**Background**

We supply drive kits to builders of small CNC routers and mills, who bolt the motors to their own axes. The kit needs a brushed DC servo motor with an encoder, to run from our existing two-wire servo drive. A small electric-motor works will make 2,000 a year. It assembles by hand, and new tooling must pay for itself within two years.

**Goals**

- 1.2 N m lasting, on a metal plate of 250 x 250 mm in air at 40 °C; 6.0 N m peak.
- 4,800 rpm unloaded at 90 V.
- Even turning at a few rpm, for contouring.
- 2,000 counts a turn on two channels.
- Brushes changed from outside, with the motor in the machine.
- Works cost under 120 euros.

**Constraints**

- Supply: 90 V DC, 7.5 A lasting (675 W), 34 A peak.
- Mounting: NEMA 34, with four 5.5 mm holes on a 98.5 mm circle and a pilot 73 mm across and 2.5 mm high.
- Output shaft: 12.7 mm (+0/-0.03), 31.5 mm long. Keyway 4 mm wide and 25 mm long, its floor 10.2 mm from the far side.
- Belt pull: 550 N at peak torque, 19 mm in front of the mounting face.
- Some builders fit their own encoder. Under ours they need a rear shaft of 6.34 mm, 18 mm long, and two #4-40 holes on a 46.02 mm circle.
- Encoder connection: female 9-pin D-sub with #4-40 posts, 5 V. Contact 1 is ground, 3 channel A, 4 supply, 5 channel B.
- Power cable: two cores and earth, at least 0.5 m, loose ends, to bear a pull of 80 N.
- Room: 225 mm behind the mounting face, 110 mm wide, 70 mm above and below the shaft's axis, without the mating plug and free cable.
- Mass: at most 4.7 kg.
- Surroundings: dry and dusty, behind the machine's guards, no coolant.

The designer's answer:

**What the drive and the belt ask for**

The supply fixes the winding. If the back EMF is to reach 90 V at 4,800 rpm (503 rad/s), the motor constant is 90/503 = 0.179 N m/A. The lasting 7.5 A then makes 1.34 N m in the air gap, which leaves 0.14 for friction and iron loss above the 1.2 asked. The peak 34 A makes 6.1 N m, which leaves very little.

The belt pulls 550 N at 19 mm in front of the face. With bearing centres 8.5 and 166.3 mm behind the face, the front bearing carries 550 x 185.3/157.8 = 646 N and the rear one 96 N.

**Two poles, ferrite, and a rotor at its iron's limit**

I choose two poles. The two brushes then stand opposite each other, one on each side of the motor, where a hand can reach them if the machine is open there. The price is a thick yoke, since each pole's whole flux crosses the rotor.

The rotor core is 50 mm across and 84 long, with 13 slots. A lap winding of 26 coils with 10 turns has 520 conductors, and with 2.16 mWb a pole it gives 520 x 0.00216/2π = 0.179 N m/A. The yoke between the 15 mm bore and the slot roots is 7.1 mm deep, so it works at 2.16 mWb/(2 x 7.1 x 84 mm²) = 1.8 T.

That settles the magnets. Neodymium would give a stronger field, but this iron can't carry it. Wider teeth would take room from the copper, so round this rotor the gain would be thinner magnets and not a shorter motor. Ferrite costs far less, and the cost aim decides for it. Its 0.4 T over 7,100 mm² is 2.84 mWb a pole; whether gap, leakage and saturated iron leave 2.16 must be worked out before release.

Ferrite must survive the peak current. At a magnet's tip the armature drives 520 x 17 A x 67.5/360 = 1,660 A across about 11 mm, or 150 kA/m. With the magnet's own working field I estimate 190, against 320 for the grade. At half the thickness the armature alone would reach about 280, so the arcs stay 10 mm thick. Each pole is two arcs of 135 degrees, 49 mm long.

The field tube closes the circuit. It is mild steel, 83 mm outside and 72 inside. Half a pole's flux in 5.5 x 98 mm of wall is 2.0 T. The tube's ends beyond the magnets relieve that somewhat, but I wouldn't make the wall thinner.

For even turning, the slots are skewed by one slot pitch over the stack. With 13 coils and bars, 90 V would lie across 6.5 bars, nearly 14 V each. With 26 it is 7 V, which is kinder to the commutator.

**Holding three bodies in line**

A front flange, the tube and a rear bell form the frame. Tie bolts outside the tube would need the flange's corners, which the mounting screws occupy. Two M5 x 160 bolts run inside instead, above and below the rotor in the gaps between the magnets. Their heads sit within the pilot and stay below its face. Friction at the tube's ends must hold 6 N m at about 39 mm radius, which takes 1,030 N of clamping at a friction of 0.15. At only 2 kN each the bolts would give 3.9 times that, at 141 MPa of their 640.

Both ends are A356 aluminium. Iron would add nearly 0.6 kg and break the mass limit. At 2,000 a year a pressure die would not pay back in two years, so I use gravity dies, with draft and 1 mm of stock on machined faces. In each casting the spigot and bearing seat are turned in one chucking. A spring pin in the bell enters a notch in the tube and lines the brushes up with the magnets.

**Shaft, bearings and the code wheel's gap**

The shaft is C45. Its most stressed plain section is where the 12.69 mm output end begins, 0.5 mm behind the face: 550 x 19.5 mm on a modulus of 201 mm³ is 53 MPa. Torsion adds 15 MPa. With a notch factor of 3 for the sharp step, the bending counts as 159 MPa, against about 250 that C45 endures in rotation.

The front bearing is a 6202. At 7.65 kN rating, (7,650/646)³ gives 1,660 million turns, or 5,800 h at top speed under constant peak pull, and real duty is far lighter. The rear one is a 6200. Both are shielded against dust.

The encoder needs a steady gap, so the rear bearing locates the rotor. A wave washer in the flange pushes everything back against the bell's shoulder with 77 N. Thrust beyond that can move the rotor forward 0.5 mm before the washer is flat, and the code wheel has 1.1 mm of room on that side. A chosen shim takes up the tolerances.

The sheets sit on a straight knurl, rolled to 15.1 to 15.2 mm, because a punched bore is too coarse for a ground press fit. A ground land centres each end of the stack.

**Brushes that come out sideways**

Each brush is 6.3 x 10 mm and carries 7.5/63 = 0.12 A/mm². It slides in a broached brass guide moulded into a phenolic holder. A slotted cap closes the outside, so a screwdriver is enough for a change. The spring presses with 0.195 N/mm x 13 mm = 2.5 N when new and 1.4 N after 6 mm of wear. That fall comes from a short, simple spring; commutation at 34 A on worn brushes isn't shown and must be tested.

The current doesn't depend on the cap: a bronze end contact presses on the guide's walls, and a bronze fork snaps onto its nose for the lead. At 4,000 a year both are laser-cut without a stamping die.

**An encoder that can be left off**

Building the encoder into the bell would be shorter, but builders with their own encoder need the bare shaft and holes. So ours has its own housing, milled from plate because that needs no casting tool. It pilots in the bell's opening and uses the same two threaded holes. A bought optical module reads a 500-line wheel for 2,000 counts. It sits above the shaft with its pins toward the D-sub on top, which makes the housing tall. Bare metal under a thin cover with three screws would leave fine gaps for dust to reach the code wheel, so a gasket of 0.5 mm fibre sheet lies between them.

**Cables**

The power cable enters the bell through an elbow gland that turns it under the motor. The black core passes behind the commutator in a clip, and earth has its own screw on a bare boss. The two supply cores end on hot brush guides, so their insulation is rated for 150 °C. Five short wires join module and D-sub, with a loop that lets the plug be drawn.

**Order of assembly**

The skewed stack is pressed on the shaft, then the ring, insulators, liners and commutator follow. After winding, impregnation and balancing come the bearings. The magnets are bonded and magnetised in the tube. The bell gets its gland, cable and brush holders, then the armature goes in, the tube over it, and the flange with shim and washer. The tie bolts close it. Brushes go in from the sides. On the encoder, the hub's set screw is tightened through the D-sub's opening before the module and the connector are fitted; the cover, with its gasket bonded on, is last.

**Check against the brief**

- Lasting 1.2 N m: missed by the sum with hot magnets, and still to be tested. I estimate 150 °C at the coil heads on the stated plate and 95 °C at the encoder housing. Class F wire, good for 155, would leave only 5 K, so wire and resin are class H, for 180. The optical module must be proved at its 95 °C. Ferrite loses about 0.2% of its remanence per kelvin, so magnets at 80 °C could take up to 12% of the torque. That would leave 1.34 x 0.88 = 1.18 N m in the gap, under the 1.2 asked even before friction, and 1.04 at the shaft with the 0.14 allowed for friction and iron loss. To keep 1.2 there, the winding would need 1.34/(7.5 x 0.88) = 0.203 N m/A when cold, and back EMF would then reach 90 V at only 4,230 rpm. Or the drive would have to give 1.34/(0.179 x 0.88) = 8.5 A lasting, with nearly 30% more heat in the copper. The model has neither; the buyer has to choose before release, and the winding or its cooling must then be worked out afresh.
- Peak 6.0 N m: missed by the sum, and still to be tested. The gap gives 6.1 at 34 A, before friction and saturation. With the 0.14 allowed for friction and iron loss, 34 x 0.179 - 0.14 = 5.95 N m is left, and saturation takes more. Magnets at 80 °C could bring it down to 34 x 0.179 x 0.88 - 0.14 = 5.2 N m, so it must be measured on a hot motor. By that sum 6.0 would take 6.14/(0.179 x 0.88) = 39 A.
- 4,800 rpm: missed slightly. Back EMF reaches 90 V there, and brushes and friction leave about 4,700. A winding for the full speed would have only 0.179 x 4,700/4,800 = 0.175 N m/A and lose more peak torque, so once the hot peak is measured I need the buyer's answer before release: are 4,700 rpm and that peak enough, or can the drive give more voltage and peak current?
- Even turning: to be tested.
- 2,000 counts, two channels, D-sub contacts: met.
- Brush change from outside: open. A screwdriver is enough, but the stated room leaves (110 - 100)/2 = 5 mm a side, and an 18 mm brush must come out there. The buyer must say whether the machine is open at both sides.
- Supply: open. The winding is laid out for 90 V and 7.5 A; the drive limits the peak. But with magnets at 80 °C the torques asked would take 8.5 and 39 A.
- Mounting, output shaft, rear shaft and encoder holes: met, with four 5.5 mm holes on 98.5, pilot 73 x 2.5; shaft 12.672 to 12.69 x 31.5, keyway 4 x 25, floor at 10.2; rear shaft 6.34 x 18, two #4-40 holes on 46.02.
- Belt pull of 550 N: met, at 159 MPa with the notch, against about 250.
- Cable: length met, about 0.6 m. The gland is rated for 100 N against 80, but its polyamide must be tested for that pull on a hot bell.
- Room: met, with 200.7 mm behind the face over the cover screws, 100 wide, 57.9 above the axis at the D-sub and 63.6 below at the gland.
- Mass: met, about 4.2 kg (stator 2.5, rotor 1.45, encoder 0.25).
- Dry dust: to be tested. Shields, gland and the encoder cover's gasket are the only seals.
- Cost and tooling payback: not costed; both must be worked out from quotes and work times before release. Ferrite, gravity dies, the milled housing, laser-cut contacts and one insulator for both ends serve them.

design.py (build123d, millimetres) builds the pieces and their assembly, and ends with product, the parts list, where each made piece names the folder of its shop programs. Its other words: bodies: what moves as one, the first standing still; joins: how the copies of a body hold; joints: a tree, each at 0 in the pose drawn; flexible: thin and springy; cables: drawn only; order: each copy with the way it comes from, and how far; show: about six seconds of the product at work; stands: false if it is held, hung or bolted down; mounted: what a wall, door or bench holds; part_of: the larger machine; in_place: wound, tied or threaded where it sits; yearly: how many are made in a year; spec: the ratings, loads, sizes and flows of such a product; drives: what moves each axis; tolerances: datums, sizes and fits that matter, by piece. Part 1 of 2:

FILE: design.py
"""Size 34 brushed DC servo motor, 90 V, with an optical encoder in a milled housing."""

import functools
from math import cos, radians, sin, sqrt, tan

from build123d import *


# Stations (names that end in _S) run along the shaft from the mounting face, positive toward the output.
# Angles about the shaft run from the far brush (0) over the top (90) to the near brush (180).
BODY_L = 173.8
CAST_STOCK, CAST_FILLET, CAST_EDGE = 1, 1.5, 0.8  # die castings: on each machined face, in inside corners, on ribs and bosses
DRAFT_OUT, DRAFT_IN = 1.5, 2.5
LEAD_IN = 0.5

# Threads: major diameter, pitch, tap drill
M3, M4, M5, M16_FINE = (3, 0.5, 2.5), (4, 0.7, 3.3), (5, 0.8, 4.2), (16, 1, 15)
M16_GLAND = (16, 1.5, 14.5)  # EN 60423
UNC4 = (2.845, 0.635, 2.25)  # #4-40 UNC
UNC4_CLEAR = 3.2
DRILL_POINT = 140

# Front flange, with the NEMA 34 face
FLANGE_W, FLANGE_T, FLANGE_L = 82.5, 9, 14
FLANGE_CLIP, FLANGE_CLIP_R = 1.8, 2
MOUNT_PCD, MOUNT_D = 98.5, 5.5
PILOT_D, PILOT_H = 73, 2.5
SHAFT_HOLE_D = 18
FLANGE_WEB_S, FLANGE_HUB_D = -1, 43
FLANGE_RIBS, RIB_T, FLANGE_RIB_S = (0, 45, 135, 180, 225, 315), 3, -10
CLIP_ROOM_D = 28

# Field tube, magnets and tie bolts
TUBE_D, TUBE_L, TUBE_EDGE = 83, 121, 0.4
TUBE_BORE, LEDGE_BORE = 72, 69  # the magnets' seat is bored true to the registers, down to a ledge that they stand on
REGISTER_D, REGISTER_L = 74, 4.5
SPIGOT_D, SPIGOT_L, SPIGOT_BORE = REGISTER_D - 0.06, 4, 69.4
TIMING_PIN_D, TIMING_PIN_L, TIMING_PIN_OUT, TIMING_PIN_Z = 2, 4, 1.3, 1.9  # lines the brushes up with the magnets
TIMING_PIN_WALL, TIMING_PIN_GRIP = 0.4, 0.04  # ISO 8752
NOTCH_W, NOTCH_R, NOTCH_L = 2.3, 38.8, 3.4
MAGNET_ARC, MAGNET_L, MAGNET_GLUE, AIR_GAP = 135, 49, 0.1, 0.75  # 2.16 mWb a pole; the tips bear 190 kA/m at peak current
TIE_R, TIE_ANGLES = 30.5, (90, 270)
TIE_L, TIE_BOLT_THREAD_L = 160, 25
TIE_CLEAR, TIE_SINK_D, TIE_HEAD_S = 5.5, 10, -1.5
TIE_PAD_D, TIE_PAD_S = 13, -6
TUBE_REAR_S = -FLANGE_L - TUBE_L

# Bearings: bore, outside, width, land of the inner ring
FRONT_BEARING, REAR_BEARING = (15, 35, 11, 21.4), (10, 30, 9, 16.4)  # 6202-ZZ, 6200-ZZ
FRONT_CLIP, REAR_CLIP = (14.3, 2.2, 3.6), (9.6, 1.8, 3.3)  # DIN 471: groove, width of the back, lug
CLIP_T, CLIP_GROOVE_W = 1, 1.1
WAVE_OD, WAVE_ID, WAVE_T, WAVE_H, WAVE_FREE, WAVES = FRONT_BEARING[1] + 0.04, 29, 0.5, 1, 2.3, 3  # it goes flat before the code wheel can touch
WAVE_PRESS = 0.15
SHIM_OD, SHIM_ID, SHIM_T = 34.9, 25, 0.5  # DIN 988; chosen from 0.1 to 1 thick, to leave the washer WAVE_H in a room that varies by 0.4
BELL_SHOULDER = 3
FRONT_BEARING_S = -FLANGE_L
WAVE_S = FRONT_BEARING_S + FRONT_BEARING[2]
SEAT_FLOOR_S = WAVE_S + WAVE_H + SHIM_T
REAR_BEARING_S = -BODY_L + BELL_SHOULDER

# Rear bell; heights from its rear face
BELL_D, BELL_L, BELL_EDGE_R = 78, BODY_L + TUBE_REAR_S, 5
BELL_FLOOR, BELL_HUB_D, BELL_HUB_H = 3.2, 38, BELL_SHOULDER + REAR_BEARING[2]
BELL_RIBS, BELL_RIB_H = (45, 205, 335), 8
BELL_OPENING_D = 26
TIE_BOSS_D, TIE_BOSS_H, TIE_THREAD_L, TIE_DRILL_L = 10, 21.5, 11, 13.5
ENCODER_PCD, ENCODER_THREAD_L, ENCODER_DRILL_L = 46.02, 5.5, 7
ENCODER_BOSS_D, ENCODER_BOSS_H = 7, 9.5
EARTH_ANGLE, CORE_CLIP_ANGLE = 135, 302
M4_BOSS_R, M4_BOSS_D, M4_BOSS_H = 29, 9, BELL_HUB_H  # for the earth lug and the core clip, which so lie behind the commutator, outside the hub
M4_THREAD_L, M4_DRILL_L, M4_SCREW_L = 7.8, 9.4, 8
BRUSH_S, BRUSH_ANGLES, BRUSH_BOSS_D, BRUSH_BOSS_R = -152, (0, 180), 26, 45.5
CABLE_S, CABLE_ANGLE, CABLE_SPOT_D, CABLE_SPOT_R = -147, 240, 22, 37.3
CABLE_PAD_R, CABLE_PAD_BLEND = 31.3, 6  # a flat inside the wall gives the gland four turns of thread

# Shaft
OUTPUT_D, OUTPUT_L = 12.69, 31.5  # 1/2 inch, +0/-0.03
STUB_D, STUB_L = 6.34, 18  # 1/4 inch encoder shaft
KEY_W, KEYWAY_L, KEYWAY_FLOOR = 4, 25, 10.2
KEY_L = 22  # DIN 6885 key
COLLAR_D, COLLAR_L = 19, 20  # the front bearing's shoulder, and the stack's
CORE_BORE, COMMUTATOR_BORE = 15, 13
SEAT_FIT, JOURNAL_FIT, SHAFT_CHAMFER = 0.04, 0.01, 0.4  # plain ground seats for the commutator, the stack's ring and the stack's two ends
KNURL_PITCH, KNURL_LAND = 0.5, 3  # DIN 82 RAA, left as rolled: its crests bite into the sheets' punched bore, between two ground lands
KNURL_D, KNURL_OVER = CORE_BORE + 0.1, 0.1
CENTRE_D, STUB_CENTRE_D = 4, 2.5  # 60 degree centre holes
JOURNAL_END = 2.5  # each journal runs on past its bearing, for the circlip

# Armature: 26 coils of 10 turns of 0.8 mm wire give 520 conductors and 0.179 N m/A; 0.67 ohm, and with the brushes 0.88.
# The yoke under the slots carries the whole flux at 1.8 T, which leaves 7 W of eddy loss in the shaft at top speed.
CORE_D, SHEET_T, SHEETS, SLOTS = 50, 0.5, 168, 13  # stacked to height, within half a sheet
TOOTH_W, SLOT_ROOT_R, SLOT_TOP_R, SLOT_CORNER_R, SLOT_MOUTH = 3, 14.6, 23.3, 0.9, 2.2
SKEW = 360 / SLOTS  # one slot pitch over the stack
STACK_RING_L, STACK_RING_EDGE = 8, 0.3
LINER_T, LINER_PLAY, WEDGE_T = 0.25, 0.05, 0.5
LINER_OVERHANG = 3  # liners and wedges pass through the end insulators: this is the creepage from wire to iron
INSULATOR_T, INSULATOR_D, INSULATOR_PLAY = 2, 44.4, 0.1
INSULATOR_L, SLEEVE_D, SLEEVE_BORE = COLLAR_L - 1, 22, COLLAR_D + 0.2  # the sleeve stands 3 past the coil head
COIL_HEAD = [(0, 22.1, 0), (2.5, 22.3, 4), (5, 22.3, 11), (7.5, 22.1, 21), (10, 21.4, 33), (12, 20.2, 45), (13, 19, 52)]  # height, radius, lay
COIL_LOBE, COIL_NECK_L, WIRE_D, LEAD_R = 0.6, 0.3, 0.8, 15.5
CORE_L = SHEETS * SHEET_T
CORE_FRONT_S = FRONT_BEARING_S - COLLAR_L
CORE_REAR_S = CORE_FRONT_S - CORE_L
MAGNET_S = CORE_FRONT_S - CORE_L / 2
LEDGE_H = MAGNET_S - MAGNET_L - TUBE_REAR_S
WEDGE_R = SLOT_TOP_R - LINER_PLAY - LINER_T - WEDGE_T
TWIST = SKEW / CORE_L  # degrees a millimetre

# Commutator: a moulded one with a steel bush, mica between its bars, and a slotted riser on each
COMMUTATOR_D, BARS, BAR_L, BAR_GAP, BAR_S, UNDERCUT = 34, 26, 19, 0.6, -158.3, 0.7
BAR_SEAT_R, DOVETAIL_R, DOVETAIL_NECK, DOVETAIL_FOOT, COMMUTATOR_RIM = 14.2, 12.4, 1, 1.6, 1
RISER_D, RISER_L, RISER_SLOT_W, RISER_SLOT_R = 39, 3, WIRE_D + 0.05, 17.5
COMMUTATOR_BUSH_D, COMMUTATOR_LEAD_IN = 16, 0.3
COMMUTATOR_FRONT_S = BAR_S + BAR_L + COMMUTATOR_RIM

# Brush gear; names that end in _R are distances from the shaft's axis, except the radii of bends and of the braid's coil
HOLDER_SPAN, HOLDER_RIM_D, HOLDER_DISH_D, HOLDER_DISH_DEPTH = 100, 29, 24.4, 2
HOLDER_SEAT_D, HOLDER_NECK_D, HOLDER_STEP_R, HOLDER_END_R, HOLDER_GLUE = 23, 20, 36.5, 26, 0.2
HOLDER_KEY_D, HOLDER_KEY_L, HOLDER_KEY_AT, KEYWAY_END_R = 3, 3.5, 9.7, 32
CAP_D, CAP_ROOM_D, CAP_ROOM_R = 19.6, 20.1, 38
CAP_TOP_R, CAP_SKIRT_R, CAP_RING_D, CAP_BOSS_D, CAP_RING_DEPTH = 49.7, 38.7, 16.2, 13.4, 0.8
CAP_SLOT_W, CAP_SLOT_DEPTH, CAP_TURN = 3, 1.6, 45
CAP_RELIEF_D, CAP_RELIEF_W, CAP_RELIEF_END_R = 16.2, 1.6, 45.1
GUIDE_D, GUIDE_NOSE_R, GUIDE_END_R, GUIDE_THREAD_L = 16, 18.5, 45, 5.6
GUIDE_NOSE_D, GUIDE_SHOULDER_R = 14.4, 23.8
GUIDE_AF, GUIDE_FLAT_L, GUIDE_SLOT_W = 11.2, 2, 0.9  # two flats clock the way to the holder's key in the mould; two slots take the lead terminal
GUIDE_CHAMFER = 1.2  # clears the ledge in the cap, so that the cap seats on the end contact alone
GUIDE_GROOVES_R, GUIDE_GROOVE_D, GUIDE_GROOVE_W = (28, 33, 38.2), 14.6, 1.2  # two key the holder, the last is the thread's relief
BRUSH_W, BRUSH_T, BRUSH_L, BRUSH_PLAY, BRUSH_NECK_D, BRUSH_NECK_L = 10, 6.3, 18, 0.12, 4.6, 2.5  # IEC 60136 section
SPRING_D, SPRING_WIRE, SPRING_COILS, SPRING_FREE = 5.8, 0.45, 12, 23
CONTACT_T, CONTACT_W, CONTACT_L, CONTACT_EAR_W, CONTACT_EAR_L = 0.5, 6, 12, 4, 6.5
CONTACT_SPAN, CONTACT_BEND_R, CONTACT_TIP_L, CONTACT_TIP_ANGLE = 9.2, 1, 2, 25
CONTACT_PRESS = 0.25  # each ear's knee stands this far into the guide's wall when free, and presses with 8 N
BRAID_D, BRAID_COIL_R, BRAID_QUARTERS = 1.4, 1.6, 5  # the braid lies coiled in the spring, with slack for 6 mm of wear
TERMINAL_T, TERMINAL_W, TERMINAL_BEND_R, TERMINAL_LEG_L, TERMINAL_RELIEF = 0.8, 2.3, 3, 8, 0.2
TERMINAL_PRESS, TERMINAL_BARB = 0.15, 0.3  # each leg stands this far into its slot's floor when free, and presses with 10 N
TERMINAL_TAG_W, TERMINAL_REACH, TERMINAL_EYE = 6, 14, 2.7
BRUSH_BACK_R = COMMUTATOR_D / 2 + BRUSH_L
SPRING_FITTED = GUIDE_END_R - BRUSH_BACK_R
TERMINAL_R = GUIDE_SHOULDER_R - GUIDE_SLOT_W / 2

# Power cable, its elbow gland (body, lock ring and cap nut), the core clip and the earth lug
CABLE_D, CABLE_BEND_R, CORE_WIRE_D, STRIPPED_L = 8, 24, 2.6, 50
CORE_TURN_R = 24  # the cores turn aside here, with the elbow's radius of over three diameters
BUSH_COLLAR_D, BUSH_COLLAR_AF, BUSH_COLLAR_T, BUSH_D = 21, 19, 3.5, 15
BUSH_BEND_R, BUSH_ELBOW_R, BUSH_TURN = 8.5, 42, 20  # the elbow points under the motor, turned toward the output
BUSH_BORE, BUSH_OUTLET_L = 10, 12
BUSH_NUT_AF, BUSH_NUT_L, BUSH_NUT_GRIP, BUSH_NUT_DOME_R = 19, 13, 7, 2.5
CORE_CLIP_T, CORE_CLIP_W, CORE_CLIP_REACH = 0.8, 7, 6.7
LUG_T, LUG_D, LUG_L, LUG_BARREL_D, LUG_BARREL_L = 0.8, 8, 12, 3.8, 5
LUG_TURN = 240  # its screw drags it toward the wall, and the hub stops it the other way
M4_CLEAR, WASHER_T = 4.3, 0.5

# Encoder housing; depths from the bell's rear face
HOUSING_W, HOUSING_TOP, HOUSING_DEPTH, HOUSING_CORNER_R, HOUSING_EDGE = 81, 51, 25.4, 0.3, 0.25
HOUSING_LIP, COVER_PLAY = 1, 0.2  # the cover lies flush in a rebate that is open at the top
HOUSING_WALL, HOUSING_ROOF, HOUSING_FLOOR, POCKET_R = 8, 5, 5.5, 6.5
HOUSING_PILOT_D, HOUSING_PILOT_H, HOUSING_HOLE_D = BELL_OPENING_D - 0.06, 1.5, 14
HOUSING_SINK_D, HOUSING_SEAT = 6.5, 2
COVER_T, COVER_CORNER_R, COVER_SCREW_R, COVER_SCREW_H = 1.2, 0.8, 36.25, 23
GASKET_T = 0.5  # between the cover and its rebate, against dust
COVER_REBATE = COVER_T + GASKET_T
COVER_THREAD_L, COVER_DRILL_L = 6.5, 8.5
BUTTON_D, BUTTON_H, BUTTON_KEY, SHORT_SCREW_L, LONG_SCREW_L = 5.4, 1.5, 1.6, 6.35, 12.7
COVER_SCREWS = [(COVER_SCREW_R, COVER_SCREW_H), (-COVER_SCREW_R, COVER_SCREW_H), (0, -COVER_SCREW_R)]
HOUSING_SCREWS = [(ENCODER_PCD / 2, 0), (-ENCODER_PCD / 2, 0)]

# DE-9 socket, IEC 60807-3
DSUB_DEPTH, DSUB_OFFSET = 14.2, 2.5
DSUB_FLANGE, DSUB_FLANGE_T, DSUB_POSTS = (30.8, 12.5), 0.8, 25
DSUB_FRONT, DSUB_FRONT_H, DSUB_SHEET, DSUB_SLANT = (16.3, 7.9), 6.1, 0.4, 10
DSUB_REAR, DSUB_REAR_H, DSUB_CUP_L = (19.2, 10.7), 4.2, 3
DSUB_PITCH, DSUB_ROWS, DSUB_CONTACT_D = 2.77, 2.84, 1.8
DSUB_WINDOW, DSUB_WINDOW_R = (20, 11.4), 2.7
POST_AF, POST_H, POST_STUD_L = 4.75, 5.8, 5.5
POST_MOUTH_D, DSUB_MOUTH_D = 3.4, 2.2  # countersunk
DSUB_CONTACTS = [((k - 2) * DSUB_PITCH, DSUB_ROWS / 2) for k in range(5)] + [((k - 1.5) * DSUB_PITCH, -DSUB_ROWS / 2) for k in range(4)]

# Optical module and code wheel; heights from the housing's floor
MODULE_W, MODULE_H, MODULE_NOSE_W, MODULE_NOSE_R, MODULE_BACK_R = 26.7, 10.2, 15.2, 9.2, 20.9
MODULE_EAR_H, MODULE_HOLES, MODULE_HOLE_R, MODULE_GAP, MODULE_GAP_R = 8, 21, 15.6, 1.8, 13.6
MODULE_STUD_D, MODULE_STUD_H, MODULE_STUDS, MODULE_STUD_R = 2, 0.6, 11, 18
STUD_GROOVE_W, STUD_GROOVE_DEPTH, STUD_GROOVE_L = 2.1, 1, 6  # the module slides flat on the floor, over the wheel, until its studs stop
PIN_W, PIN_PITCH, PIN_L, PIN_H, PLUG, PLUG_GRIP = 0.64, 2.54, 7, 2.2, (13.2, 10, 3.2), 0.04
PLUG_RIB = (1, 7, 1.2)
WHEEL_D, WHEEL_T, MODULE_GAP_H = 25.4, 0.2, 4.6
HUB_D, HUB_L, HUB_PILOT_D, HUB_PILOT_L, HUB_BORE, HUB_EDGE, SET_SCREW_L = 15, 7.5, 10, 1.5, 6.36, 0.3, 4
HUB_NOSE_D, HUB_NOSE_L = 9, 11  # it seats on the shaft's shoulder, and leaves the wheel 0.5 of room behind and 1.1 in front, where the rotor floats
SIGNAL_WIRE_D, SIGNAL_BEND_R = 1.1, 3.6
MODULE_SCREWS = [(side * MODULE_HOLES / 2, MODULE_HOLE_R) for side in (1, -1)]
MODULE_PEGS = [(side * MODULE_STUDS / 2, MODULE_STUD_R) for side in (1, -1)]
MODULE_S = -BODY_L - HOUSING_FLOOR
HUB_S = REAR_BEARING_S - JOURNAL_END - HUB_NOSE_L
DSUB_S = -BODY_L - DSUB_DEPTH
SET_SCREW_Z = DSUB_S - HUB_S  # the key reaches the set screw through the socket's window

AXIS_H = 63.6  # the gland's nut touches the floor

UP = (Align.CENTER, Align.CENTER, Align.MIN)
DOWN = (Align.CENTER, Align.CENTER, Align.MAX)


def slope(length, angle):
    return length * tan(radians(angle))


def polar(r, angle):
    return r * cos(radians(angle)), r * sin(radians(angle))


def outline(points, plane=Plane.XY):
    """A polygon; a third number rounds that corner."""
    with BuildSketch() as sketch:
        with BuildLine():
            Polyline([p[:2] for p in points], close=True)
        make_face()
        for x, y, *radius in points:
            if radius:
                fillet(sketch.vertices().sort_by_distance((x, y, 0))[0], radius[0])
    return plane * sketch.sketch


def half_section(points):
    """(radius, height) points, to revolve about Z."""
    return outline(points, Plane.XZ)


def radial_plane(angle, r, z):
    """Square to the radius at that angle, looking outward; its X runs toward the encoder."""
    return Plane((*polar(r, angle), z), x_dir=(0, 0, -1), z_dir=(*polar(1, angle), 0))


@functools.cache
def blind_hole(d, depth, drill_d, drill_depth):
    """Down from the origin: d (a thread) to depth, and its drill beyond, with the point."""
    step = [(d / 2, -depth), (drill_d / 2, -depth)] if d > drill_d else []
    with BuildPart() as hole:
        revolve(half_section([(0, 0), (d / 2, 0), *step, (drill_d / 2, -drill_depth), (0, -drill_depth - slope(drill_d / 2, 90 - DRILL_POINT / 2))]), Axis.Z)
    return hole.part


def spokes(plane, angles, r0, r1, width):
    """Round-ended strips from r0 to r1 (their ends' centres), for ribs and webbed bosses."""
    with BuildSketch(plane) as sketch:
        for angle in angles:
            with Locations(polar((r0 + r1) / 2, angle)):
                SlotCenterToCenter(r1 - r0, width, rotation=angle)
    return sketch.sketch


# ---------------------------------------------------------------- stator


def standing(angles, r0, r1, width, top, floor):
    """Drafted ribs or webbed bosses that stand on a casting's floor, with rounded tops."""
    with BuildPart() as ribs:
        extrude(spokes(Plane.XY.offset(top), angles, r0, r1, width), (floor - top) * 1.1, taper=-DRAFT_IN)
        fillet(ribs.edges().filter_by_position(Axis.Z, top - 0.01, top + 0.01), CAST_EDGE)
    return ribs.part


def roots(shape, z0, z1):
    """The sharp edges between two heights, where ribs and bosses meet a casting's walls."""
    def sharp(edge):
        normals = [face.normal_at(edge @ 0.5) for face in shape.faces() if edge in face.edges()]
        return len(normals) == 2 and normals[0].dot(normals[1]) < 0.95

    return [edge for edge in shape.edges() if z0 < (edge @ 0.5).Z < z1 and sharp(edge)]


@functools.cache
def flange_casting():
    """The flange as it leaves the die, which parts at the mounting face."""
    half, stock, r = FLANGE_W / 2 + slope(CAST_STOCK, DRAFT_OUT), CAST_STOCK, CAST_FILLET
    back, mouth, hub, wall = -FLANGE_L - stock, -FLANGE_L - SPIGOT_L - stock, FLANGE_HUB_D / 2, SPIGOT_BORE / 2
    seat, seat_floor = FRONT_BEARING[1] / 2 - stock, SEAT_FLOOR_S - stock
    corners = [(half, half - FLANGE_CLIP), (half - FLANGE_CLIP, half)]
    corners = [(*tuple(Vector(c).rotate(Axis.Z, turn))[:2], FLANGE_CLIP_R) for turn in range(0, 360, 90) for c in corners]
    with BuildPart() as room:
        revolve(half_section([(0, mouth), (wall, mouth), (wall - slope(FLANGE_WEB_S - mouth, DRAFT_IN), FLANGE_WEB_S), (hub + slope(FLANGE_WEB_S - back, DRAFT_IN), FLANGE_WEB_S),
                              (hub, back, 0.8), (seat, back), (seat - slope(seat_floor - back, DRAFT_IN), seat_floor, r), (0, seat_floor)]), Axis.Z)
        add(standing(FLANGE_RIBS, hub - 1, wall + 2, RIB_T, FLANGE_RIB_S, FLANGE_WEB_S), mode=Mode.SUBTRACT)
        add(standing(TIE_ANGLES, hub + 3, TUBE_D / 2, TIE_PAD_D, TIE_PAD_S, FLANGE_WEB_S), mode=Mode.SUBTRACT)
        fillet(roots(room.part, FLANGE_RIB_S - 0.1, FLANGE_WEB_S - 0.1), r + 0.3)
        fillet(roots(room.part, FLANGE_WEB_S - 0.1, FLANGE_WEB_S + 0.1), r)
    with BuildPart() as casting:
        extrude(outline(corners, Plane.XY.offset(stock)), back - stock, taper=DRAFT_OUT)
        revolve(half_section([(TUBE_D / 2 - slope(-back - FLANGE_T, DRAFT_OUT), back), (TUBE_D / 2, -FLANGE_T, r), (FLANGE_W, -FLANGE_T), (FLANGE_W, back)]), Axis.Z, mode=Mode.SUBTRACT)
        for d, face, end in ((PILOT_D, stock, PILOT_H + stock), (SPIGOT_D, back, mouth)):
            foot, root = d / 2 + stock + r + 0.5, d / 2 + stock + slope(abs(end - face), DRAFT_IN)
            revolve(half_section([(0, -FLANGE_T), (foot, -FLANGE_T), (foot, face), (root, face, r), (d / 2 + stock, end), (0, end)]), Axis.Z)
        add(room.part, mode=Mode.SUBTRACT)
    return casting.part


def make_front_flange():
    seat, seat_floor, mouth = FRONT_BEARING[1] / 2, SEAT_FLOOR_S, -FLANGE_L - SPIGOT_L
    with BuildPart() as flange:
        add(flange_casting())
        # mounting face and pilot
        revolve(half_section([(0, PILOT_H), (PILOT_D / 2 - 0.3, PILOT_H), (PILOT_D / 2, PILOT_H - 0.3), (PILOT_D / 2, 0), (FLANGE_W, 0), (FLANGE_W, PILOT_H + 1), (0, PILOT_H + 1)]), Axis.Z, mode=Mode.SUBTRACT)
        # spigot, hub face, bearing seat and shaft hole
        revolve(half_section([(FLANGE_W, -FLANGE_L), (SPIGOT_D / 2, -FLANGE_L), (SPIGOT_D / 2, mouth + LEAD_IN), (SPIGOT_D / 2 - LEAD_IN, mouth),
                              (FLANGE_HUB_D / 2 + 1, mouth), (FLANGE_HUB_D / 2 + 1, -FLANGE_L), (seat + LEAD_IN, -FLANGE_L), (seat, -FLANGE_L + LEAD_IN),
                              (seat, seat_floor), (CLIP_ROOM_D / 2, seat_floor), (CLIP_ROOM_D / 2, 0), (SHAFT_HOLE_D / 2, 0), (SHAFT_HOLE_D / 2, PILOT_H),
                              (0, PILOT_H), (0, mouth - 1), (FLANGE_W, mouth - 1)]), Axis.Z, mode=Mode.SUBTRACT)
        with PolarLocations(MOUNT_PCD / 2, 4, start_angle=45):
            Hole(MOUNT_D / 2, FLANGE_L)
        with Locations(*[(*polar(TIE_R, angle), PILOT_H) for angle in TIE_ANGLES]):
            CounterBoreHole(TIE_CLEAR / 2, TIE_SINK_D / 2, PILOT_H - TIE_HEAD_S, FLANGE_L)
    return flange.part


def make_field_tube():
    """Its rear end is at z = 0."""
    outer, register, bore, ledge, edge = TUBE_D / 2, REGISTER_D / 2, TUBE_BORE / 2, LEDGE_BORE / 2, TUBE_EDGE
    end = [(register, REGISTER_L), (register, edge), (register + edge, 0), (outer - edge, 0), (outer, edge)]
    seat = [(bore + LEAD_IN, TUBE_L - REGISTER_L), (bore, TUBE_L - REGISTER_L - LEAD_IN), (bore, LEDGE_H), (ledge, LEDGE_H), (ledge, REGISTER_L)]
    with BuildPart() as tube:
        revolve(half_section(end + [(r, TUBE_L - z) for r, z in reversed(end)] + seat), Axis.Z)
        with BuildSketch():
            with Locations((NOTCH_R - REGISTER_L / 2, 0)):
                RectangleRounded(REGISTER_L, NOTCH_W, NOTCH_W / 2 - 0.05)
        extrude(amount=NOTCH_L, mode=Mode.SUBTRACT)
    return tube.part


def make_magnet():
    inner, outer = CORE_D / 2 + AIR_GAP, TUBE_BORE / 2 - MAGNET_GLUE
    section = half_section([(inner + 0.8, 0), (outer - 0.8, 0), (outer, 0.8), (outer, MAGNET_L - 0.8), (outer - 0.8, MAGNET_L), (inner + 0.8, MAGNET_L), (inner, MAGNET_L - 0.8), (inner, 0.8)])
    with BuildPart() as magnet:
        revolve(section.rotate(Axis.Z, -MAGNET_ARC / 2), Axis.Z, MAGNET_ARC)
    return magnet.part


@functools.cache
def bell_room():
    """The hollow that the die's core leaves in the bell, with hub, ribs and bosses standing in it."""
    stock, mouth, wall = CAST_STOCK, BELL_L + SPIGOT_L + CAST_STOCK, SPIGOT_BORE / 2
    hub, hub_top, seat = BELL_HUB_D / 2, BELL_HUB_H + stock, REAR_BEARING[1] / 2 - stock
    with BuildPart() as room:
        revolve(half_section([(0, mouth), (wall, mouth), (wall - slope(mouth - BELL_FLOOR, DRAFT_OUT), BELL_FLOOR), (hub + slope(hub_top - BELL_FLOOR, DRAFT_IN), BELL_FLOOR),
                              (hub, hub_top, 0.8), (seat, hub_top), (seat - slope(BELL_HUB_H - BELL_SHOULDER, DRAFT_IN), BELL_SHOULDER + stock, CAST_FILLET), (0, BELL_SHOULDER + stock)]), Axis.Z)
        pad = [(CABLE_PAD_R + slope(z - CABLE_S - BODY_L, DRAFT_OUT), z) for z in (0, mouth + 1)]
        extrude(half_section([*pad, (BELL_D, mouth + 1), (BELL_D, 0)]).rotate(Axis.Z, CABLE_ANGLE), wall, both=True, mode=Mode.SUBTRACT)
        fillet(roots(room.part, hub_top + 1, mouth - 1), CABLE_PAD_BLEND)
        for angles, r0, r1, width, top in ((BELL_RIBS, hub - 1, wall + 2, RIB_T, BELL_RIB_H),
                                           (TIE_ANGLES, TIE_R, wall + 2, TIE_BOSS_D, TIE_BOSS_H),
                                           (BRUSH_ANGLES, hub, ENCODER_PCD / 2, ENCODER_BOSS_D, ENCODER_BOSS_H),
                                           ((EARTH_ANGLE, CORE_CLIP_ANGLE), M4_BOSS_R, wall + 2, M4_BOSS_D, M4_BOSS_H)):
            add(standing(angles, r0, r1, width, top, BELL_FLOOR), mode=Mode.SUBTRACT)
        fillet([edge for edge in roots(room.part, BELL_FLOOR + 0.1, TIE_BOSS_H + 0.1) if abs((edge @ 0.5).Z - hub_top) > 0.01], CAST_FILLET + 0.3)
        fillet(roots(room.part, BELL_FLOOR - 0.1, BELL_FLOOR + 0.1), CAST_FILLET)
    return room.part


@functools.cache
def bell_skin():
    """The bell's outside as it leaves the die; two slides form it, each with a brush boss."""
    stock, mouth, boss = CAST_STOCK, BELL_L + SPIGOT_L + CAST_STOCK, BRUSH_BOSS_D / 2
    with BuildPart() as skin:
        revolve(outline([(0, -stock), (BELL_D / 2, -stock, BELL_EDGE_R), (BELL_D / 2, BELL_L + stock), (SPIGOT_D / 2 + stock + 0.1, BELL_L + stock),
                         (SPIGOT_D / 2 + stock, mouth), (0, mouth)], Plane.YZ), Axis.Z)
        with Locations(*[radial_plane(angle, BRUSH_BOSS_R + stock, BRUSH_S + BODY_L) for angle in BRUSH_ANGLES]):
            Cone(boss + slope(boss, DRAFT_OUT), boss, boss, align=DOWN)
        fillet([edge for edge in roots(skin.part, BELL_EDGE_R, BELL_L) if abs((edge @ 0.5).X) < BRUSH_BOSS_R], CAST_FILLET)
    return skin.part


def make_rear_bell():
    """Its rear face is at z = 0."""
    mouth, seat, brush_z = BELL_L + SPIGOT_L, REAR_BEARING[1] / 2, BRUSH_S + BODY_L
    with BuildPart() as bell:
        add(bell_skin())
        add(bell_room(), mode=Mode.SUBTRACT)
        # spigot, hub face, bearing seat, the encoder housing's register and the rear face
        revolve(half_section([(BELL_D, BELL_L), (SPIGOT_D / 2, BELL_L), (SPIGOT_D / 2, mouth - LEAD_IN), (SPIGOT_D / 2 - LEAD_IN, mouth),
                              (BELL_HUB_D / 2 + 0.5, mouth), (BELL_HUB_D / 2 + 0.5, BELL_HUB_H), (seat + LEAD_IN, BELL_HUB_H), (seat, BELL_HUB_H - LEAD_IN),
                              (seat, BELL_SHOULDER), (BELL_OPENING_D / 2, BELL_SHOULDER), (BELL_OPENING_D / 2, 0), (BELL_D, 0), (BELL_D, -1),
                              (0, -1), (0, mouth + 1), (BELL_D, mouth + 1)]), Axis.Z, mode=Mode.SUBTRACT)
        # stepped seats of the brush holders, each with a keyway
        for angle in BRUSH_ANGLES:
            with Locations(radial_plane(angle, BRUSH_BOSS_R, brush_z)):
                Cylinder(BRUSH_BOSS_D / 2 + 1, 1, align=UP, mode=Mode.SUBTRACT)
                Cylinder(HOLDER_SEAT_D / 2, BRUSH_BOSS_R - HOLDER_STEP_R + 0.3, align=DOWN, mode=Mode.SUBTRACT)
                Cylinder(HOLDER_NECK_D / 2, BRUSH_BOSS_R - HOLDER_END_R - 3, align=DOWN, mode=Mode.SUBTRACT)
                Cone(HOLDER_SEAT_D / 2, HOLDER_SEAT_D / 2 + 0.3, 0.3, align=DOWN, mode=Mode.SUBTRACT)
                with Locations((-HOLDER_KEY_AT, 0)):
                    Cylinder(HOLDER_KEY_D / 2, BRUSH_BOSS_R - KEYWAY_END_R, align=DOWN, mode=Mode.SUBTRACT)
        with Locations(radial_plane(0, SPIGOT_D / 2, BELL_L + TIMING_PIN_Z)):
            Hole(TIMING_PIN_D / 2, TIMING_PIN_L)
        with Locations(radial_plane(CABLE_ANGLE, BELL_D / 2, CABLE_S + BODY_L)):
            CounterBoreHole(M16_GLAND[0] / 2, CABLE_SPOT_D / 2, BELL_D / 2 - CABLE_SPOT_R, BELL_D / 2 - CABLE_PAD_R + 1)
        with Locations(*[(*polar(TIE_R, angle), TIE_BOSS_H) for angle in TIE_ANGLES]):
            add(blind_hole(M5[0], TIE_THREAD_L, M5[2], TIE_DRILL_L), mode=Mode.SUBTRACT)
        with Locations(*[(*polar(M4_BOSS_R, angle), M4_BOSS_H) for angle in (EARTH_ANGLE, CORE_CLIP_ANGLE)]):
            add(blind_hole(M4[0], M4_THREAD_L, M4[2], M4_DRILL_L), mode=Mode.SUBTRACT)
        with Locations(*[Pos(*xy) * Rot(180, 0, 0) for xy in HOUSING_SCREWS]):
            add(blind_hole(UNC4[0], ENCODER_THREAD_L, UNC4[2], ENCODER_DRILL_L), mode=Mode.SUBTRACT)
    return bell.part


# ---------------------------------------------------------------- armature

FRONT_GROOVE_S, REAR_GROOVE_S = WAVE_S, REAR_BEARING_S - CLIP_GROOVE_W
SHAFT_END_S = -BODY_L - STUB_L
KNURL_REAR_S, KNURL_FRONT_S = CORE_REAR_S + KNURL_LAND, CORE_FRONT_S - KNURL_LAND
SHAFT_STEPS = [  # diameter, rear station, front station
    (STUB_D, SHAFT_END_S, REAR_BEARING_S - JOURNAL_END),
    (REAR_BEARING[0] + JOURNAL_FIT, REAR_BEARING_S - JOURNAL_END, REAR_BEARING_S + REAR_BEARING[2]),
    (COMMUTATOR_BORE + SEAT_FIT, REAR_BEARING_S + REAR_BEARING[2], COMMUTATOR_FRONT_S),
    (CORE_BORE + SEAT_FIT, COMMUTATOR_FRONT_S, CORE_FRONT_S),
    (COLLAR_D, CORE_FRONT_S, FRONT_BEARING_S),
    (FRONT_BEARING[0] + JOURNAL_FIT, FRONT_BEARING_S, WAVE_S + JOURNAL_END),
    (OUTPUT_D, WAVE_S + JOURNAL_END, OUTPUT_L),
]


def shaft_contour():
    """(radius, station) from the rear end to the front; each step has a lead-in on its free side."""
    points, c = [], SHAFT_CHAMFER
    for d, rear, front in SHAFT_STEPS:
        points += [(d / 2 - c, rear), (d / 2, rear + c)] if rear < FRONT_BEARING_S else [(d / 2, rear)]
        points += [(d / 2, front - c), (d / 2 - c, front)] if front >= FRONT_BEARING_S else [(d / 2, front)]
    return points


def make_shaft():
    """z is the station."""
    with BuildPart() as shaft:
        revolve(half_section([(0, SHAFT_END_S + slope(STUB_CENTRE_D / 2, 60)), (STUB_CENTRE_D / 2, SHAFT_END_S), *shaft_contour(),
                              (CENTRE_D / 2, OUTPUT_L), (0, OUTPUT_L - slope(CENTRE_D / 2, 60))]), Axis.Z)
        with Locations((0, 0, KNURL_REAR_S)):
            Cylinder(KNURL_D / 2, KNURL_FRONT_S - KNURL_REAR_S, align=UP)
        for groove_d, s in ((FRONT_CLIP[0], FRONT_GROOVE_S), (REAR_CLIP[0], REAR_GROOVE_S)):
            revolve(half_section([(groove_d / 2, s), (COLLAR_D / 2, s), (COLLAR_D / 2, s + CLIP_GROOVE_W), (groove_d / 2, s + CLIP_GROOVE_W)]), Axis.Z, mode=Mode.SUBTRACT)
        with BuildSketch(radial_plane(90, KEYWAY_FLOOR - OUTPUT_D / 2, OUTPUT_L)):
            SlotOverall(2 * KEYWAY_L, KEY_W)
        extrude(amount=KEY_W, mode=Mode.SUBTRACT)
    return shaft.part


def make_key():
    with BuildPart() as key:
        with BuildSketch():
            SlotOverall(KEY_L, KEY_W)
        extrude(amount=KEY_W)
        chamfer(key.edges().filter_by(Plane.XY), 0.2)
    return key.part


def slot_corners(inset=0.0):
    """The slot that lies along +X, made smaller all round by inset: (x, y, corner radius)."""
    half_pitch, root, top = radians(180 / SLOTS), SLOT_ROOT_R + inset, SLOT_TOP_R - inset
    flank = lambda x: x * tan(half_pitch) - (TOOTH_W / 2 + inset) / cos(half_pitch)
    r = SLOT_CORNER_R - inset
    return [(root, -flank(root), r), (top, -flank(top), r), (top, flank(top), r), (root, flank(root), r)]


def slot_section(inset, x0=0, x1=CORE_D):
    with BuildSketch() as sketch:
        add(outline(slot_corners(inset)))
        with Locations(((x0 + x1) / 2, 0)):
            Rectangle(x1 - x0, CORE_D, mode=Mode.INTERSECT)
    return sketch.sketch


def skewed(section, overhang=LINER_OVERHANG):
    """A section drawn through the stack along its skew, and on past both ends."""
    start, length = Pos(0, 0, -overhang) * Rot(0, 0, -TWIST * overhang), CORE_L + 2 * overhang
    return Solid.extrude_linear_with_rotation(start * section.face(), (0, 0, -overhang), (0, 0, length), TWIST * length)


def make_lamination():
    with BuildPart() as sheet:
        with BuildSketch():
            Circle(CORE_D / 2)
            Circle(CORE_BORE / 2, mode=Mode.SUBTRACT)
            with PolarLocations(0, SLOTS):
                add(outline(slot_corners()), mode=Mode.SUBTRACT)
            with PolarLocations(CORE_D / 2, SLOTS):
                Rectangle(2 * (CORE_D / 2 - SLOT_TOP_R) + 1, SLOT_MOUTH, mode=Mode.SUBTRACT)
        extrude(amount=SHEET_T)
    return sheet.part


def make_stack_ring():
    """It holds the sheets against the shaft's collar, and centres the rear insulator."""
    with BuildPart() as ring:
        add(plain_ring(CORE_BORE, COLLAR_D, STACK_RING_L))
        chamfer(ring.edges().group_by(Axis.Z)[-1], STACK_RING_EDGE)
    return ring.part


def make_end_insulator():
    """A star that covers the teeth and lets the liners through, and a sleeve that keeps the coil head off the shaft."""
    with BuildPart() as insulator:
        with BuildSketch():
            Circle(INSULATOR_D / 2)
            with PolarLocations(0, SLOTS):
                add(outline(slot_corners(-INSULATOR_PLAY)), mode=Mode.SUBTRACT)
        extrude(amount=INSULATOR_T)
        Cone(SLEEVE_D / 2 + slope(INSULATOR_L, 1), SLEEVE_D / 2, INSULATOR_L, align=UP)
        Cone(SLEEVE_BORE / 2 + slope(INSULATOR_L, 0.6), SLEEVE_BORE / 2, INSULATOR_L, align=UP, mode=Mode.SUBTRACT)
    return insulator.part


def make_slot_liner():
    """It lines the slot up to its mouth, and so laps 2.5 over each edge of the wedge."""
    with BuildSketch() as section:
        add(slot_section(LINER_PLAY))
        add(slot_section(LINER_PLAY + LINER_T), mode=Mode.SUBTRACT)
        with Locations((SLOT_TOP_R, 0)):
            Rectangle(2 * WEDGE_T, SLOT_MOUTH, mode=Mode.SUBTRACT)
    with BuildPart() as liner:
        add(skewed(section.sketch))
    return liner.part


def make_slot_wedge():
    with BuildPart() as wedge:
        add(skewed(slot_section(LINER_PLAY + LINER_T + 0.02, x0=WEDGE_R)))
    return wedge.part


def coil_head():
    """The end turns, rising from z = 0: one lobe for each slot, laid over as the coils cross the shaft."""
    with BuildPart() as head:
        for height, r, lay in COIL_HEAD:
            with BuildSketch(Plane.XY.offset(height)):
                with BuildLine():
                    for k in range(SLOTS):
                        middle = lay + k * SKEW
                        ThreePointArc(polar(r - 2 * COIL_LOBE, middle - SKEW / 2), polar(r, middle), polar(r - 2 * COIL_LOBE, middle + SKEW / 2))
                make_face()
        loft()
        Cone(SLEEVE_D / 2 + 0.02 + slope(INSULATOR_L - LINER_OVERHANG, 1), SLEEVE_D / 2 + 0.02, INSULATOR_L - LINER_OVERHANG, align=UP, mode=Mode.SUBTRACT)
    return head.part


def make_winding():
    """z = 0 is the rear face of the stack: coil sides in the slots, two heads, and two wire ends, one over the other, in each riser's slot."""
    # the turns of each slot and of each head are one bundle
    side = skewed(slot_section(LINER_PLAY + LINER_T + 0.02, x1=WEDGE_R - 0.02), LINER_OVERHANG - COIL_NECK_L)
    neck = slot_section(LINER_PLAY + 2 * LINER_T, x1=COIL_HEAD[0][1] - 3 * COIL_LOBE)
    head, head_end, riser = coil_head(), -LINER_OVERHANG - COIL_HEAD[-1][0], BAR_S + BAR_L - CORE_REAR_S
    lower = [(LEAD_R, head_end), (RISER_SLOT_R, riser + 1), (RISER_SLOT_R, riser - RISER_L)]
    with BuildPart() as coil_side:
        add(side)
        for z, length in ((-LINER_OVERHANG, COIL_NECK_L), (CORE_L + LINER_OVERHANG, -COIL_NECK_L)):
            extrude(Pos(0, 0, z) * Rot(0, 0, TWIST * z) * neck, length)
    with BuildPart() as lead:
        extrude(half_section(lower + [(r + 2 * WIRE_D, z) for r, z in reversed(lower)]), WIRE_D / 2, both=True)
    with BuildPart() as winding:
        with Locations(Pos(0, 0, CORE_L + LINER_OVERHANG), Pos(0, 0, -LINER_OVERHANG) * Rot(180, 0, 0)):
            add(head)
        with PolarLocations(0, SLOTS):
            add(coil_side.part)
        with PolarLocations(0, BARS):
            add(lead.part)
    return winding.part


def bar_section(outer_r):
    """From that radius in to the bar's dovetail."""
    flank = lambda r: (sqrt(r * r - (w := r * sin(radians(180 / BARS)) - BAR_GAP / 2) ** 2), w)
    flip = lambda p: (p[0], -p[1])
    crown, shoulder, neck, foot = flank(outer_r), flank(BAR_SEAT_R), (BAR_SEAT_R, DOVETAIL_NECK / 2), (DOVETAIL_R, DOVETAIL_FOOT / 2)
    with BuildSketch() as section:
        with BuildLine():
            ThreePointArc(flip(crown), (outer_r, 0), crown)
            Polyline(crown, shoulder, neck, foot, flip(foot), flip(neck), flip(shoulder), flip(crown))
        make_face()
    return section.sketch


def make_commutator_bar():
    with BuildPart() as bar:
        extrude(bar_section(COMMUTATOR_D / 2), BAR_L - RISER_L, dir=(0, 0, 1))
        with BuildSketch(Plane.XY.offset(BAR_L - RISER_L)):
            add(bar_section(RISER_D / 2))
            with Locations((RISER_SLOT_R, 0)):
                Rectangle(RISER_D / 2, RISER_SLOT_W, align=(Align.MIN, Align.CENTER), mode=Mode.SUBTRACT)
        extrude(amount=RISER_L)
    return bar.part


def make_commutator_core():
    """Moulded between the bush and the bars' dovetails; z = 0 is their rear end."""
    # the mica between the bars, undercut below track and risers, is one with it
    top, bottom, bore, rim = BAR_L + COMMUTATOR_RIM, -COMMUTATOR_RIM, COMMUTATOR_BUSH_D / 2, BAR_SEAT_R - COMMUTATOR_RIM
    track, riser, step = COMMUTATOR_D / 2 - UNDERCUT, RISER_D / 2 - UNDERCUT, BAR_L - RISER_L
    with BuildPart() as core:
        revolve(half_section([(bore, bottom), (rim, bottom), (rim, 0), (track, 0), (track, step), (riser, step), (riser, BAR_L), (rim, BAR_L), (rim, top), (bore, top)]), Axis.Z)
        with BuildSketch():
            with PolarLocations(0, BARS):
                add(bar_section(RISER_D / 2))
        extrude(amount=BAR_L, mode=Mode.SUBTRACT)
    return core.part


def make_commutator_bush():
    with BuildPart() as bush:
        add(plain_ring(COMMUTATOR_BORE, COMMUTATOR_BUSH_D, BAR_L + 2 * COMMUTATOR_RIM))
        chamfer(bush.edges().filter_by(GeomType.CIRCLE).group_by(SortBy.RADIUS)[0], COMMUTATOR_LEAD_IN)
    return bush.part


def plain_ring(inner_d, outer_d, width, edge=0.0):
    with BuildPart() as ring:
        with BuildSketch():
            Circle(outer_d / 2)
            Circle(inner_d / 2, mode=Mode.SUBTRACT)
        extrude(amount=width)
        if edge:
            chamfer(ring.edges().filter_by(GeomType.CIRCLE).group_by(SortBy.RADIUS)[-1], edge)
    return ring.part


# Each bearing is two rings: balls, cage and shields go with the outer one
def make_front_bearing_inner():
    return plain_ring(FRONT_BEARING[0], FRONT_BEARING[3], FRONT_BEARING[2])


def make_front_bearing_outer():
    return plain_ring(FRONT_BEARING[3] + 0.6, FRONT_BEARING[1], FRONT_BEARING[2], 0.3)


def make_rear_bearing_inner():
    return plain_ring(REAR_BEARING[0], REAR_BEARING[3], REAR_BEARING[2])


def make_rear_bearing_outer():
    return plain_ring(REAR_BEARING[3] + 0.6, REAR_BEARING[1], REAR_BEARING[2], 0.3)


def circlip(groove_d, back, lug):
    with BuildPart() as clip:
        with BuildSketch():
            with Locations((-back / 4, 0)):
                Circle(groove_d / 2 + 0.75 * back)
            eyes = [(groove_d / 2 + lug / 2 - 0.4, side * (lug / 2 + 0.4)) for side in (1, -1)]
            with Locations(*eyes):
                Circle(lug / 2)
                Circle(0.85, mode=Mode.SUBTRACT)
            Circle(groove_d / 2, mode=Mode.SUBTRACT)
            Rectangle(groove_d, 1.2, align=(Align.MIN, Align.CENTER), mode=Mode.SUBTRACT)
        extrude(amount=CLIP_T)
    return clip.part


def make_front_circlip():
    return circlip(*FRONT_CLIP)


def make_rear_circlip():
    return circlip(*REAR_CLIP)


def make_wave_washer():
    """As it sits, pressed from WAVE_FREE down to WAVE_H."""
    # it has a gap, and springs out against its bore
    steps, rise = 12 * WAVES, (WAVE_H + 2 * WAVE_PRESS - WAVE_T) / 2
    edge = lambda d: Edge.make_spline([(*polar(d / 2, 360 * k / steps), rise * (1 - cos(radians(360 * WAVES * k / steps)))) for k in range(steps)], periodic=True)
    with BuildPart() as washer:
        extrude(Face.make_surface_from_curves(edge(WAVE_ID), edge(WAVE_OD)), WAVE_T, dir=(0, 0, 1))
    return washer.part


def make_shim():
    return plain_ring(SHIM_ID, SHIM_OD, SHIM_T)


# ---------------------------------------------------------------- brush gear: z is the distance from the shaft's axis


def guide_contour():
    """(radius, z) from the nose to the threaded end."""
    nose, body = GUIDE_NOSE_D / 2, GUIDE_D / 2
    return [(nose - 0.4, GUIDE_NOSE_R), (nose, GUIDE_NOSE_R + 0.4), (nose, GUIDE_SHOULDER_R), (body, GUIDE_SHOULDER_R), (body, GUIDE_END_R - GUIDE_CHAMFER), (body - GUIDE_CHAMFER, GUIDE_END_R)]


def guide_blank():
    # knurled where the holder grips it, against the cap's torque
    with BuildPart() as blank:
        revolve(half_section([(0, GUIDE_NOSE_R), *guide_contour(), (0, GUIDE_END_R)]), Axis.Z)
        for z in GUIDE_GROOVES_R:
            revolve(half_section([(GUIDE_GROOVE_D / 2, z), (GUIDE_D, z), (GUIDE_D, z + GUIDE_GROOVE_W), (GUIDE_GROOVE_D / 2, z + GUIDE_GROOVE_W)]), Axis.Z, mode=Mode.SUBTRACT)
    return blank.part


def nose_flats(start, length):
    """What is cut from both sides of the guide's nose, square to its way."""
    with BuildPart() as flats:
        with Locations(*[(0, side * (GUIDE_AF + GUIDE_D) / 2, start) for side in (1, -1)]):
            Box(2 * GUIDE_D, GUIDE_D, length, align=UP)
    return flats.part


def make_brush_guide():
    with BuildPart() as guide:
        add(guide_blank())
        add(nose_flats(GUIDE_NOSE_R, GUIDE_FLAT_L), mode=Mode.SUBTRACT)
        add(nose_flats(GUIDE_SHOULDER_R - GUIDE_SLOT_W, GUIDE_SLOT_W), mode=Mode.SUBTRACT)
        with BuildSketch():
            Rectangle(BRUSH_W + BRUSH_PLAY, BRUSH_T + BRUSH_PLAY)
        extrude(amount=GUIDE_END_R, mode=Mode.SUBTRACT)
    return guide.part


def make_brush_holder():
    face, rim, seat, neck = HOLDER_SPAN / 2, HOLDER_RIM_D / 2, (HOLDER_SEAT_D - HOLDER_GLUE) / 2, (HOLDER_NECK_D - HOLDER_GLUE) / 2
    with BuildPart() as holder:
        revolve(half_section([(0, HOLDER_END_R), (neck - 0.2 - LEAD_IN, HOLDER_END_R), (neck - 0.2, HOLDER_END_R + LEAD_IN), (neck, HOLDER_STEP_R),
                              (seat - 0.1, HOLDER_STEP_R), (seat, BRUSH_BOSS_R), (rim, BRUSH_BOSS_R), (rim - 0.1, face, 0.8),
                              (HOLDER_DISH_D / 2 + 0.2, face, 0.4), (HOLDER_DISH_D / 2, face - HOLDER_DISH_DEPTH, 0.4), (CAP_ROOM_D / 2 + 0.15, face - HOLDER_DISH_DEPTH),
                              (CAP_ROOM_D / 2, CAP_ROOM_R), (0, CAP_ROOM_R)]), Axis.Z)
        with Locations((-HOLDER_KEY_AT, 0, HOLDER_STEP_R)):
            Cone(HOLDER_KEY_D / 2 - 0.2, HOLDER_KEY_D / 2 - 0.1, HOLDER_KEY_L, align=DOWN)
        add(guide_blank(), mode=Mode.SUBTRACT)
    return holder.part

def cap_blank():
    """The cap as moulded, before its thread is cut."""
    floor, outer, ring = GUIDE_END_R + CONTACT_T, CAP_D / 2, CAP_TOP_R - CAP_RING_DEPTH
    with BuildPart() as cap:
        revolve(half_section([(0, floor), (M16_FINE[2] / 2 - 0.3, floor), (M16_FINE[2] / 2 - 0.2, CAP_SKIRT_R), (outer, CAP_SKIRT_R), (outer - 0.15, CAP_TOP_R, 0.6),
                              (CAP_RING_D / 2 + 0.1, CAP_TOP_R), (CAP_RING_D / 2, ring), (CAP_BOSS_D / 2 + 0.1, ring), (CAP_BOSS_D / 2, CAP_TOP_R), (0, CAP_TOP_R)]), Axis.Z)
        with BuildSketch(Plane.XY.offset(CAP_TOP_R)):
            RectangleRounded(CAP_RING_D - 1, CAP_SLOT_W, 0.5)
        extrude(amount=-CAP_SLOT_DEPTH, taper=3, mode=Mode.SUBTRACT)
    return cap.part


def make_brush_cap():
    end, thread = CAP_RELIEF_END_R, M16_FINE[0] / 2
    with BuildPart() as cap:
        add(cap_blank())
        revolve(half_section([(0, CAP_SKIRT_R), (thread, CAP_SKIRT_R), (thread, end - CAP_RELIEF_W), (CAP_RELIEF_D / 2, end - CAP_RELIEF_W), (CAP_RELIEF_D / 2, end), (0, end)]), Axis.Z, mode=Mode.SUBTRACT)
    return cap.part


def make_brush():
    with BuildPart() as brush:
        with BuildSketch(Plane.XY.offset(BRUSH_BACK_R)) as section:
            Rectangle(BRUSH_W, BRUSH_T)
            chamfer(section.vertices(), 0.3)
        extrude(amount=-BRUSH_L - 1)
        with Locations((0, 0, BRUSH_BACK_R)):
            Cylinder(BRUSH_NECK_D / 2, BRUSH_NECK_L, align=UP)
        Cylinder(COMMUTATOR_D / 2, 2 * BRUSH_W, rotation=(0, 90, 0), mode=Mode.SUBTRACT)
    return brush.part


def make_brush_spring():
    with BuildPart() as spring:
        with BuildSketch():
            Circle(SPRING_D / 2)
            Circle(SPRING_D / 2 - SPRING_WIRE, mode=Mode.SUBTRACT)
        extrude(amount=SPRING_FITTED)
    return spring.part


def ear_corners():
    """(x, z) along the middle of the end contact's strip: its centre, an ear's root, its knee and its tip."""
    middle = CONTACT_T / 2
    knee = ((BRUSH_W + BRUSH_PLAY) / 2 + CONTACT_PRESS - middle, -CONTACT_EAR_L)
    inward, down = polar(CONTACT_TIP_L, 270 - CONTACT_TIP_ANGLE)
    return [(0, middle), (CONTACT_SPAN / 2 - middle, middle), knee, (knee[0] + inward, knee[1] + down)]


def make_end_contact():
    """A cross of spring strip: two ears press on the walls of the guide's way and carry the current; the cap holds its two arms on the guide's end (z = 0)."""
    ear = ear_corners()[1:]
    with BuildPart() as contact:
        with BuildSketch(Plane.XZ):
            with BuildLine():
                FilletPolyline(*[(-x, z) for x, z in reversed(ear)], *ear, radius=CONTACT_BEND_R + CONTACT_T / 2)
            trace(line_width=CONTACT_T)
        extrude(amount=CONTACT_EAR_W / 2, both=True)
        with BuildSketch():
            RectangleRounded(CONTACT_W, CONTACT_L, 1)
        extrude(amount=CONTACT_T)
        Hole(BRAID_D / 2 + 0.1)
    return contact.part


def make_lead_terminal():
    """A spring fork that snaps into the slots of the guide's nose, with an eye for the core; z = 0 is its middle plane."""
    nose, gap, pad = GUIDE_NOSE_D / 2, GUIDE_AF / 2 + TERMINAL_RELIEF, GUIDE_AF / 2 - TERMINAL_PRESS
    barb, back = pad - TERMINAL_BARB, gap + TERMINAL_W
    slot_end = sqrt(nose**2 - pad**2)
    leg = [(-nose - TERMINAL_W, back, TERMINAL_BEND_R + TERMINAL_W), (TERMINAL_LEG_L, back, 0.5), (TERMINAL_LEG_L, gap + 0.5), (slot_end + 1.2, barb), (slot_end + 0.4, barb),
           (slot_end, pad), (slot_end / 2, pad), (slot_end / 2 - 1, gap), (-nose, gap, TERMINAL_BEND_R)]
    with BuildPart() as terminal:
        with BuildSketch() as sketch:
            add(outline(leg + [(x, -y, *r) for x, y, *r in reversed(leg)]))
            with Locations((0, -back)):
                Rectangle(TERMINAL_TAG_W, TERMINAL_REACH - back, align=(Align.CENTER, Align.MAX))
            fillet([v for v in sketch.vertices() if abs(v.Y + back) < 0.01 and abs(v.X) < TERMINAL_TAG_W / 2 + 0.01], 0.8)
            with Locations((0, -TERMINAL_REACH)):
                Circle(TERMINAL_TAG_W / 2)
                Circle(TERMINAL_EYE / 2, mode=Mode.SUBTRACT)
        extrude(amount=TERMINAL_T / 2, both=True)
    return terminal.part


BUSH_OUTLET = Plane((0, BUSH_BEND_R, BUSH_ELBOW_R + BUSH_BEND_R), x_dir=(1, 0, 0), z_dir=(0, 1, 0))


def make_cable_bush():
    """The gland's body: a threaded stem, and an elbow that turns toward +Y."""
    stem, neck, bore, c = M16_GLAND[0] / 2, BUSH_D / 2, BUSH_BORE / 2, LEAD_IN
    with BuildPart() as bush:
        revolve(half_section([(bore + c, CABLE_PAD_R), (stem - 2 * c, CABLE_PAD_R), (stem, CABLE_PAD_R + 2 * c), (stem, BUSH_ELBOW_R - c), (neck, BUSH_ELBOW_R),
                              (bore, BUSH_ELBOW_R), (bore, CABLE_PAD_R + c)]), Axis.Z)
        with BuildSketch(Plane.XY.offset(BUSH_ELBOW_R)):
            Circle(neck)
            Circle(bore, mode=Mode.SUBTRACT)
        revolve(axis=Axis((0, BUSH_BEND_R, BUSH_ELBOW_R), (-1, 0, 0)), revolution_arc=90)
        with BuildSketch(BUSH_OUTLET):
            Circle(neck)
            Circle(bore, mode=Mode.SUBTRACT)
        extrude(amount=BUSH_OUTLET_L)
    return bush.part


def make_bush_ring():
    """It jams the gland against the bell, wherever its elbow points."""
    with BuildPart() as ring:
        add(plain_ring(M16_GLAND[0], BUSH_COLLAR_D, BUSH_COLLAR_T, LEAD_IN))
        Box(BUSH_COLLAR_D + 1, BUSH_COLLAR_AF, BUSH_COLLAR_T, align=UP, mode=Mode.INTERSECT)
    return ring.part


def make_bush_nut():
    """It closes the gland's collet and seal on the cable's sheath; z = 0 is the end of the body."""
    # collet and seal are one with the nut
    flat, top = BUSH_NUT_AF / 2, BUSH_NUT_L - BUSH_NUT_GRIP
    with BuildPart() as nut:
        with BuildSketch(Plane.XY.offset(-BUSH_NUT_GRIP)):
            RegularPolygon(flat, 6, major_radius=False)
        extrude(amount=BUSH_NUT_GRIP)
        revolve(half_section([(0, 0), (flat - 0.1, 0), (flat - 0.1, top, BUSH_NUT_DOME_R), (0, top)]), Axis.Z)
        Cylinder(BUSH_D / 2, BUSH_NUT_GRIP, align=DOWN, mode=Mode.SUBTRACT)
        Cylinder(CABLE_D / 2, top, align=UP, mode=Mode.SUBTRACT)
    return nut.part


CORE_CLIP_Z = CORE_CLIP_T - CORE_WIRE_D / 2
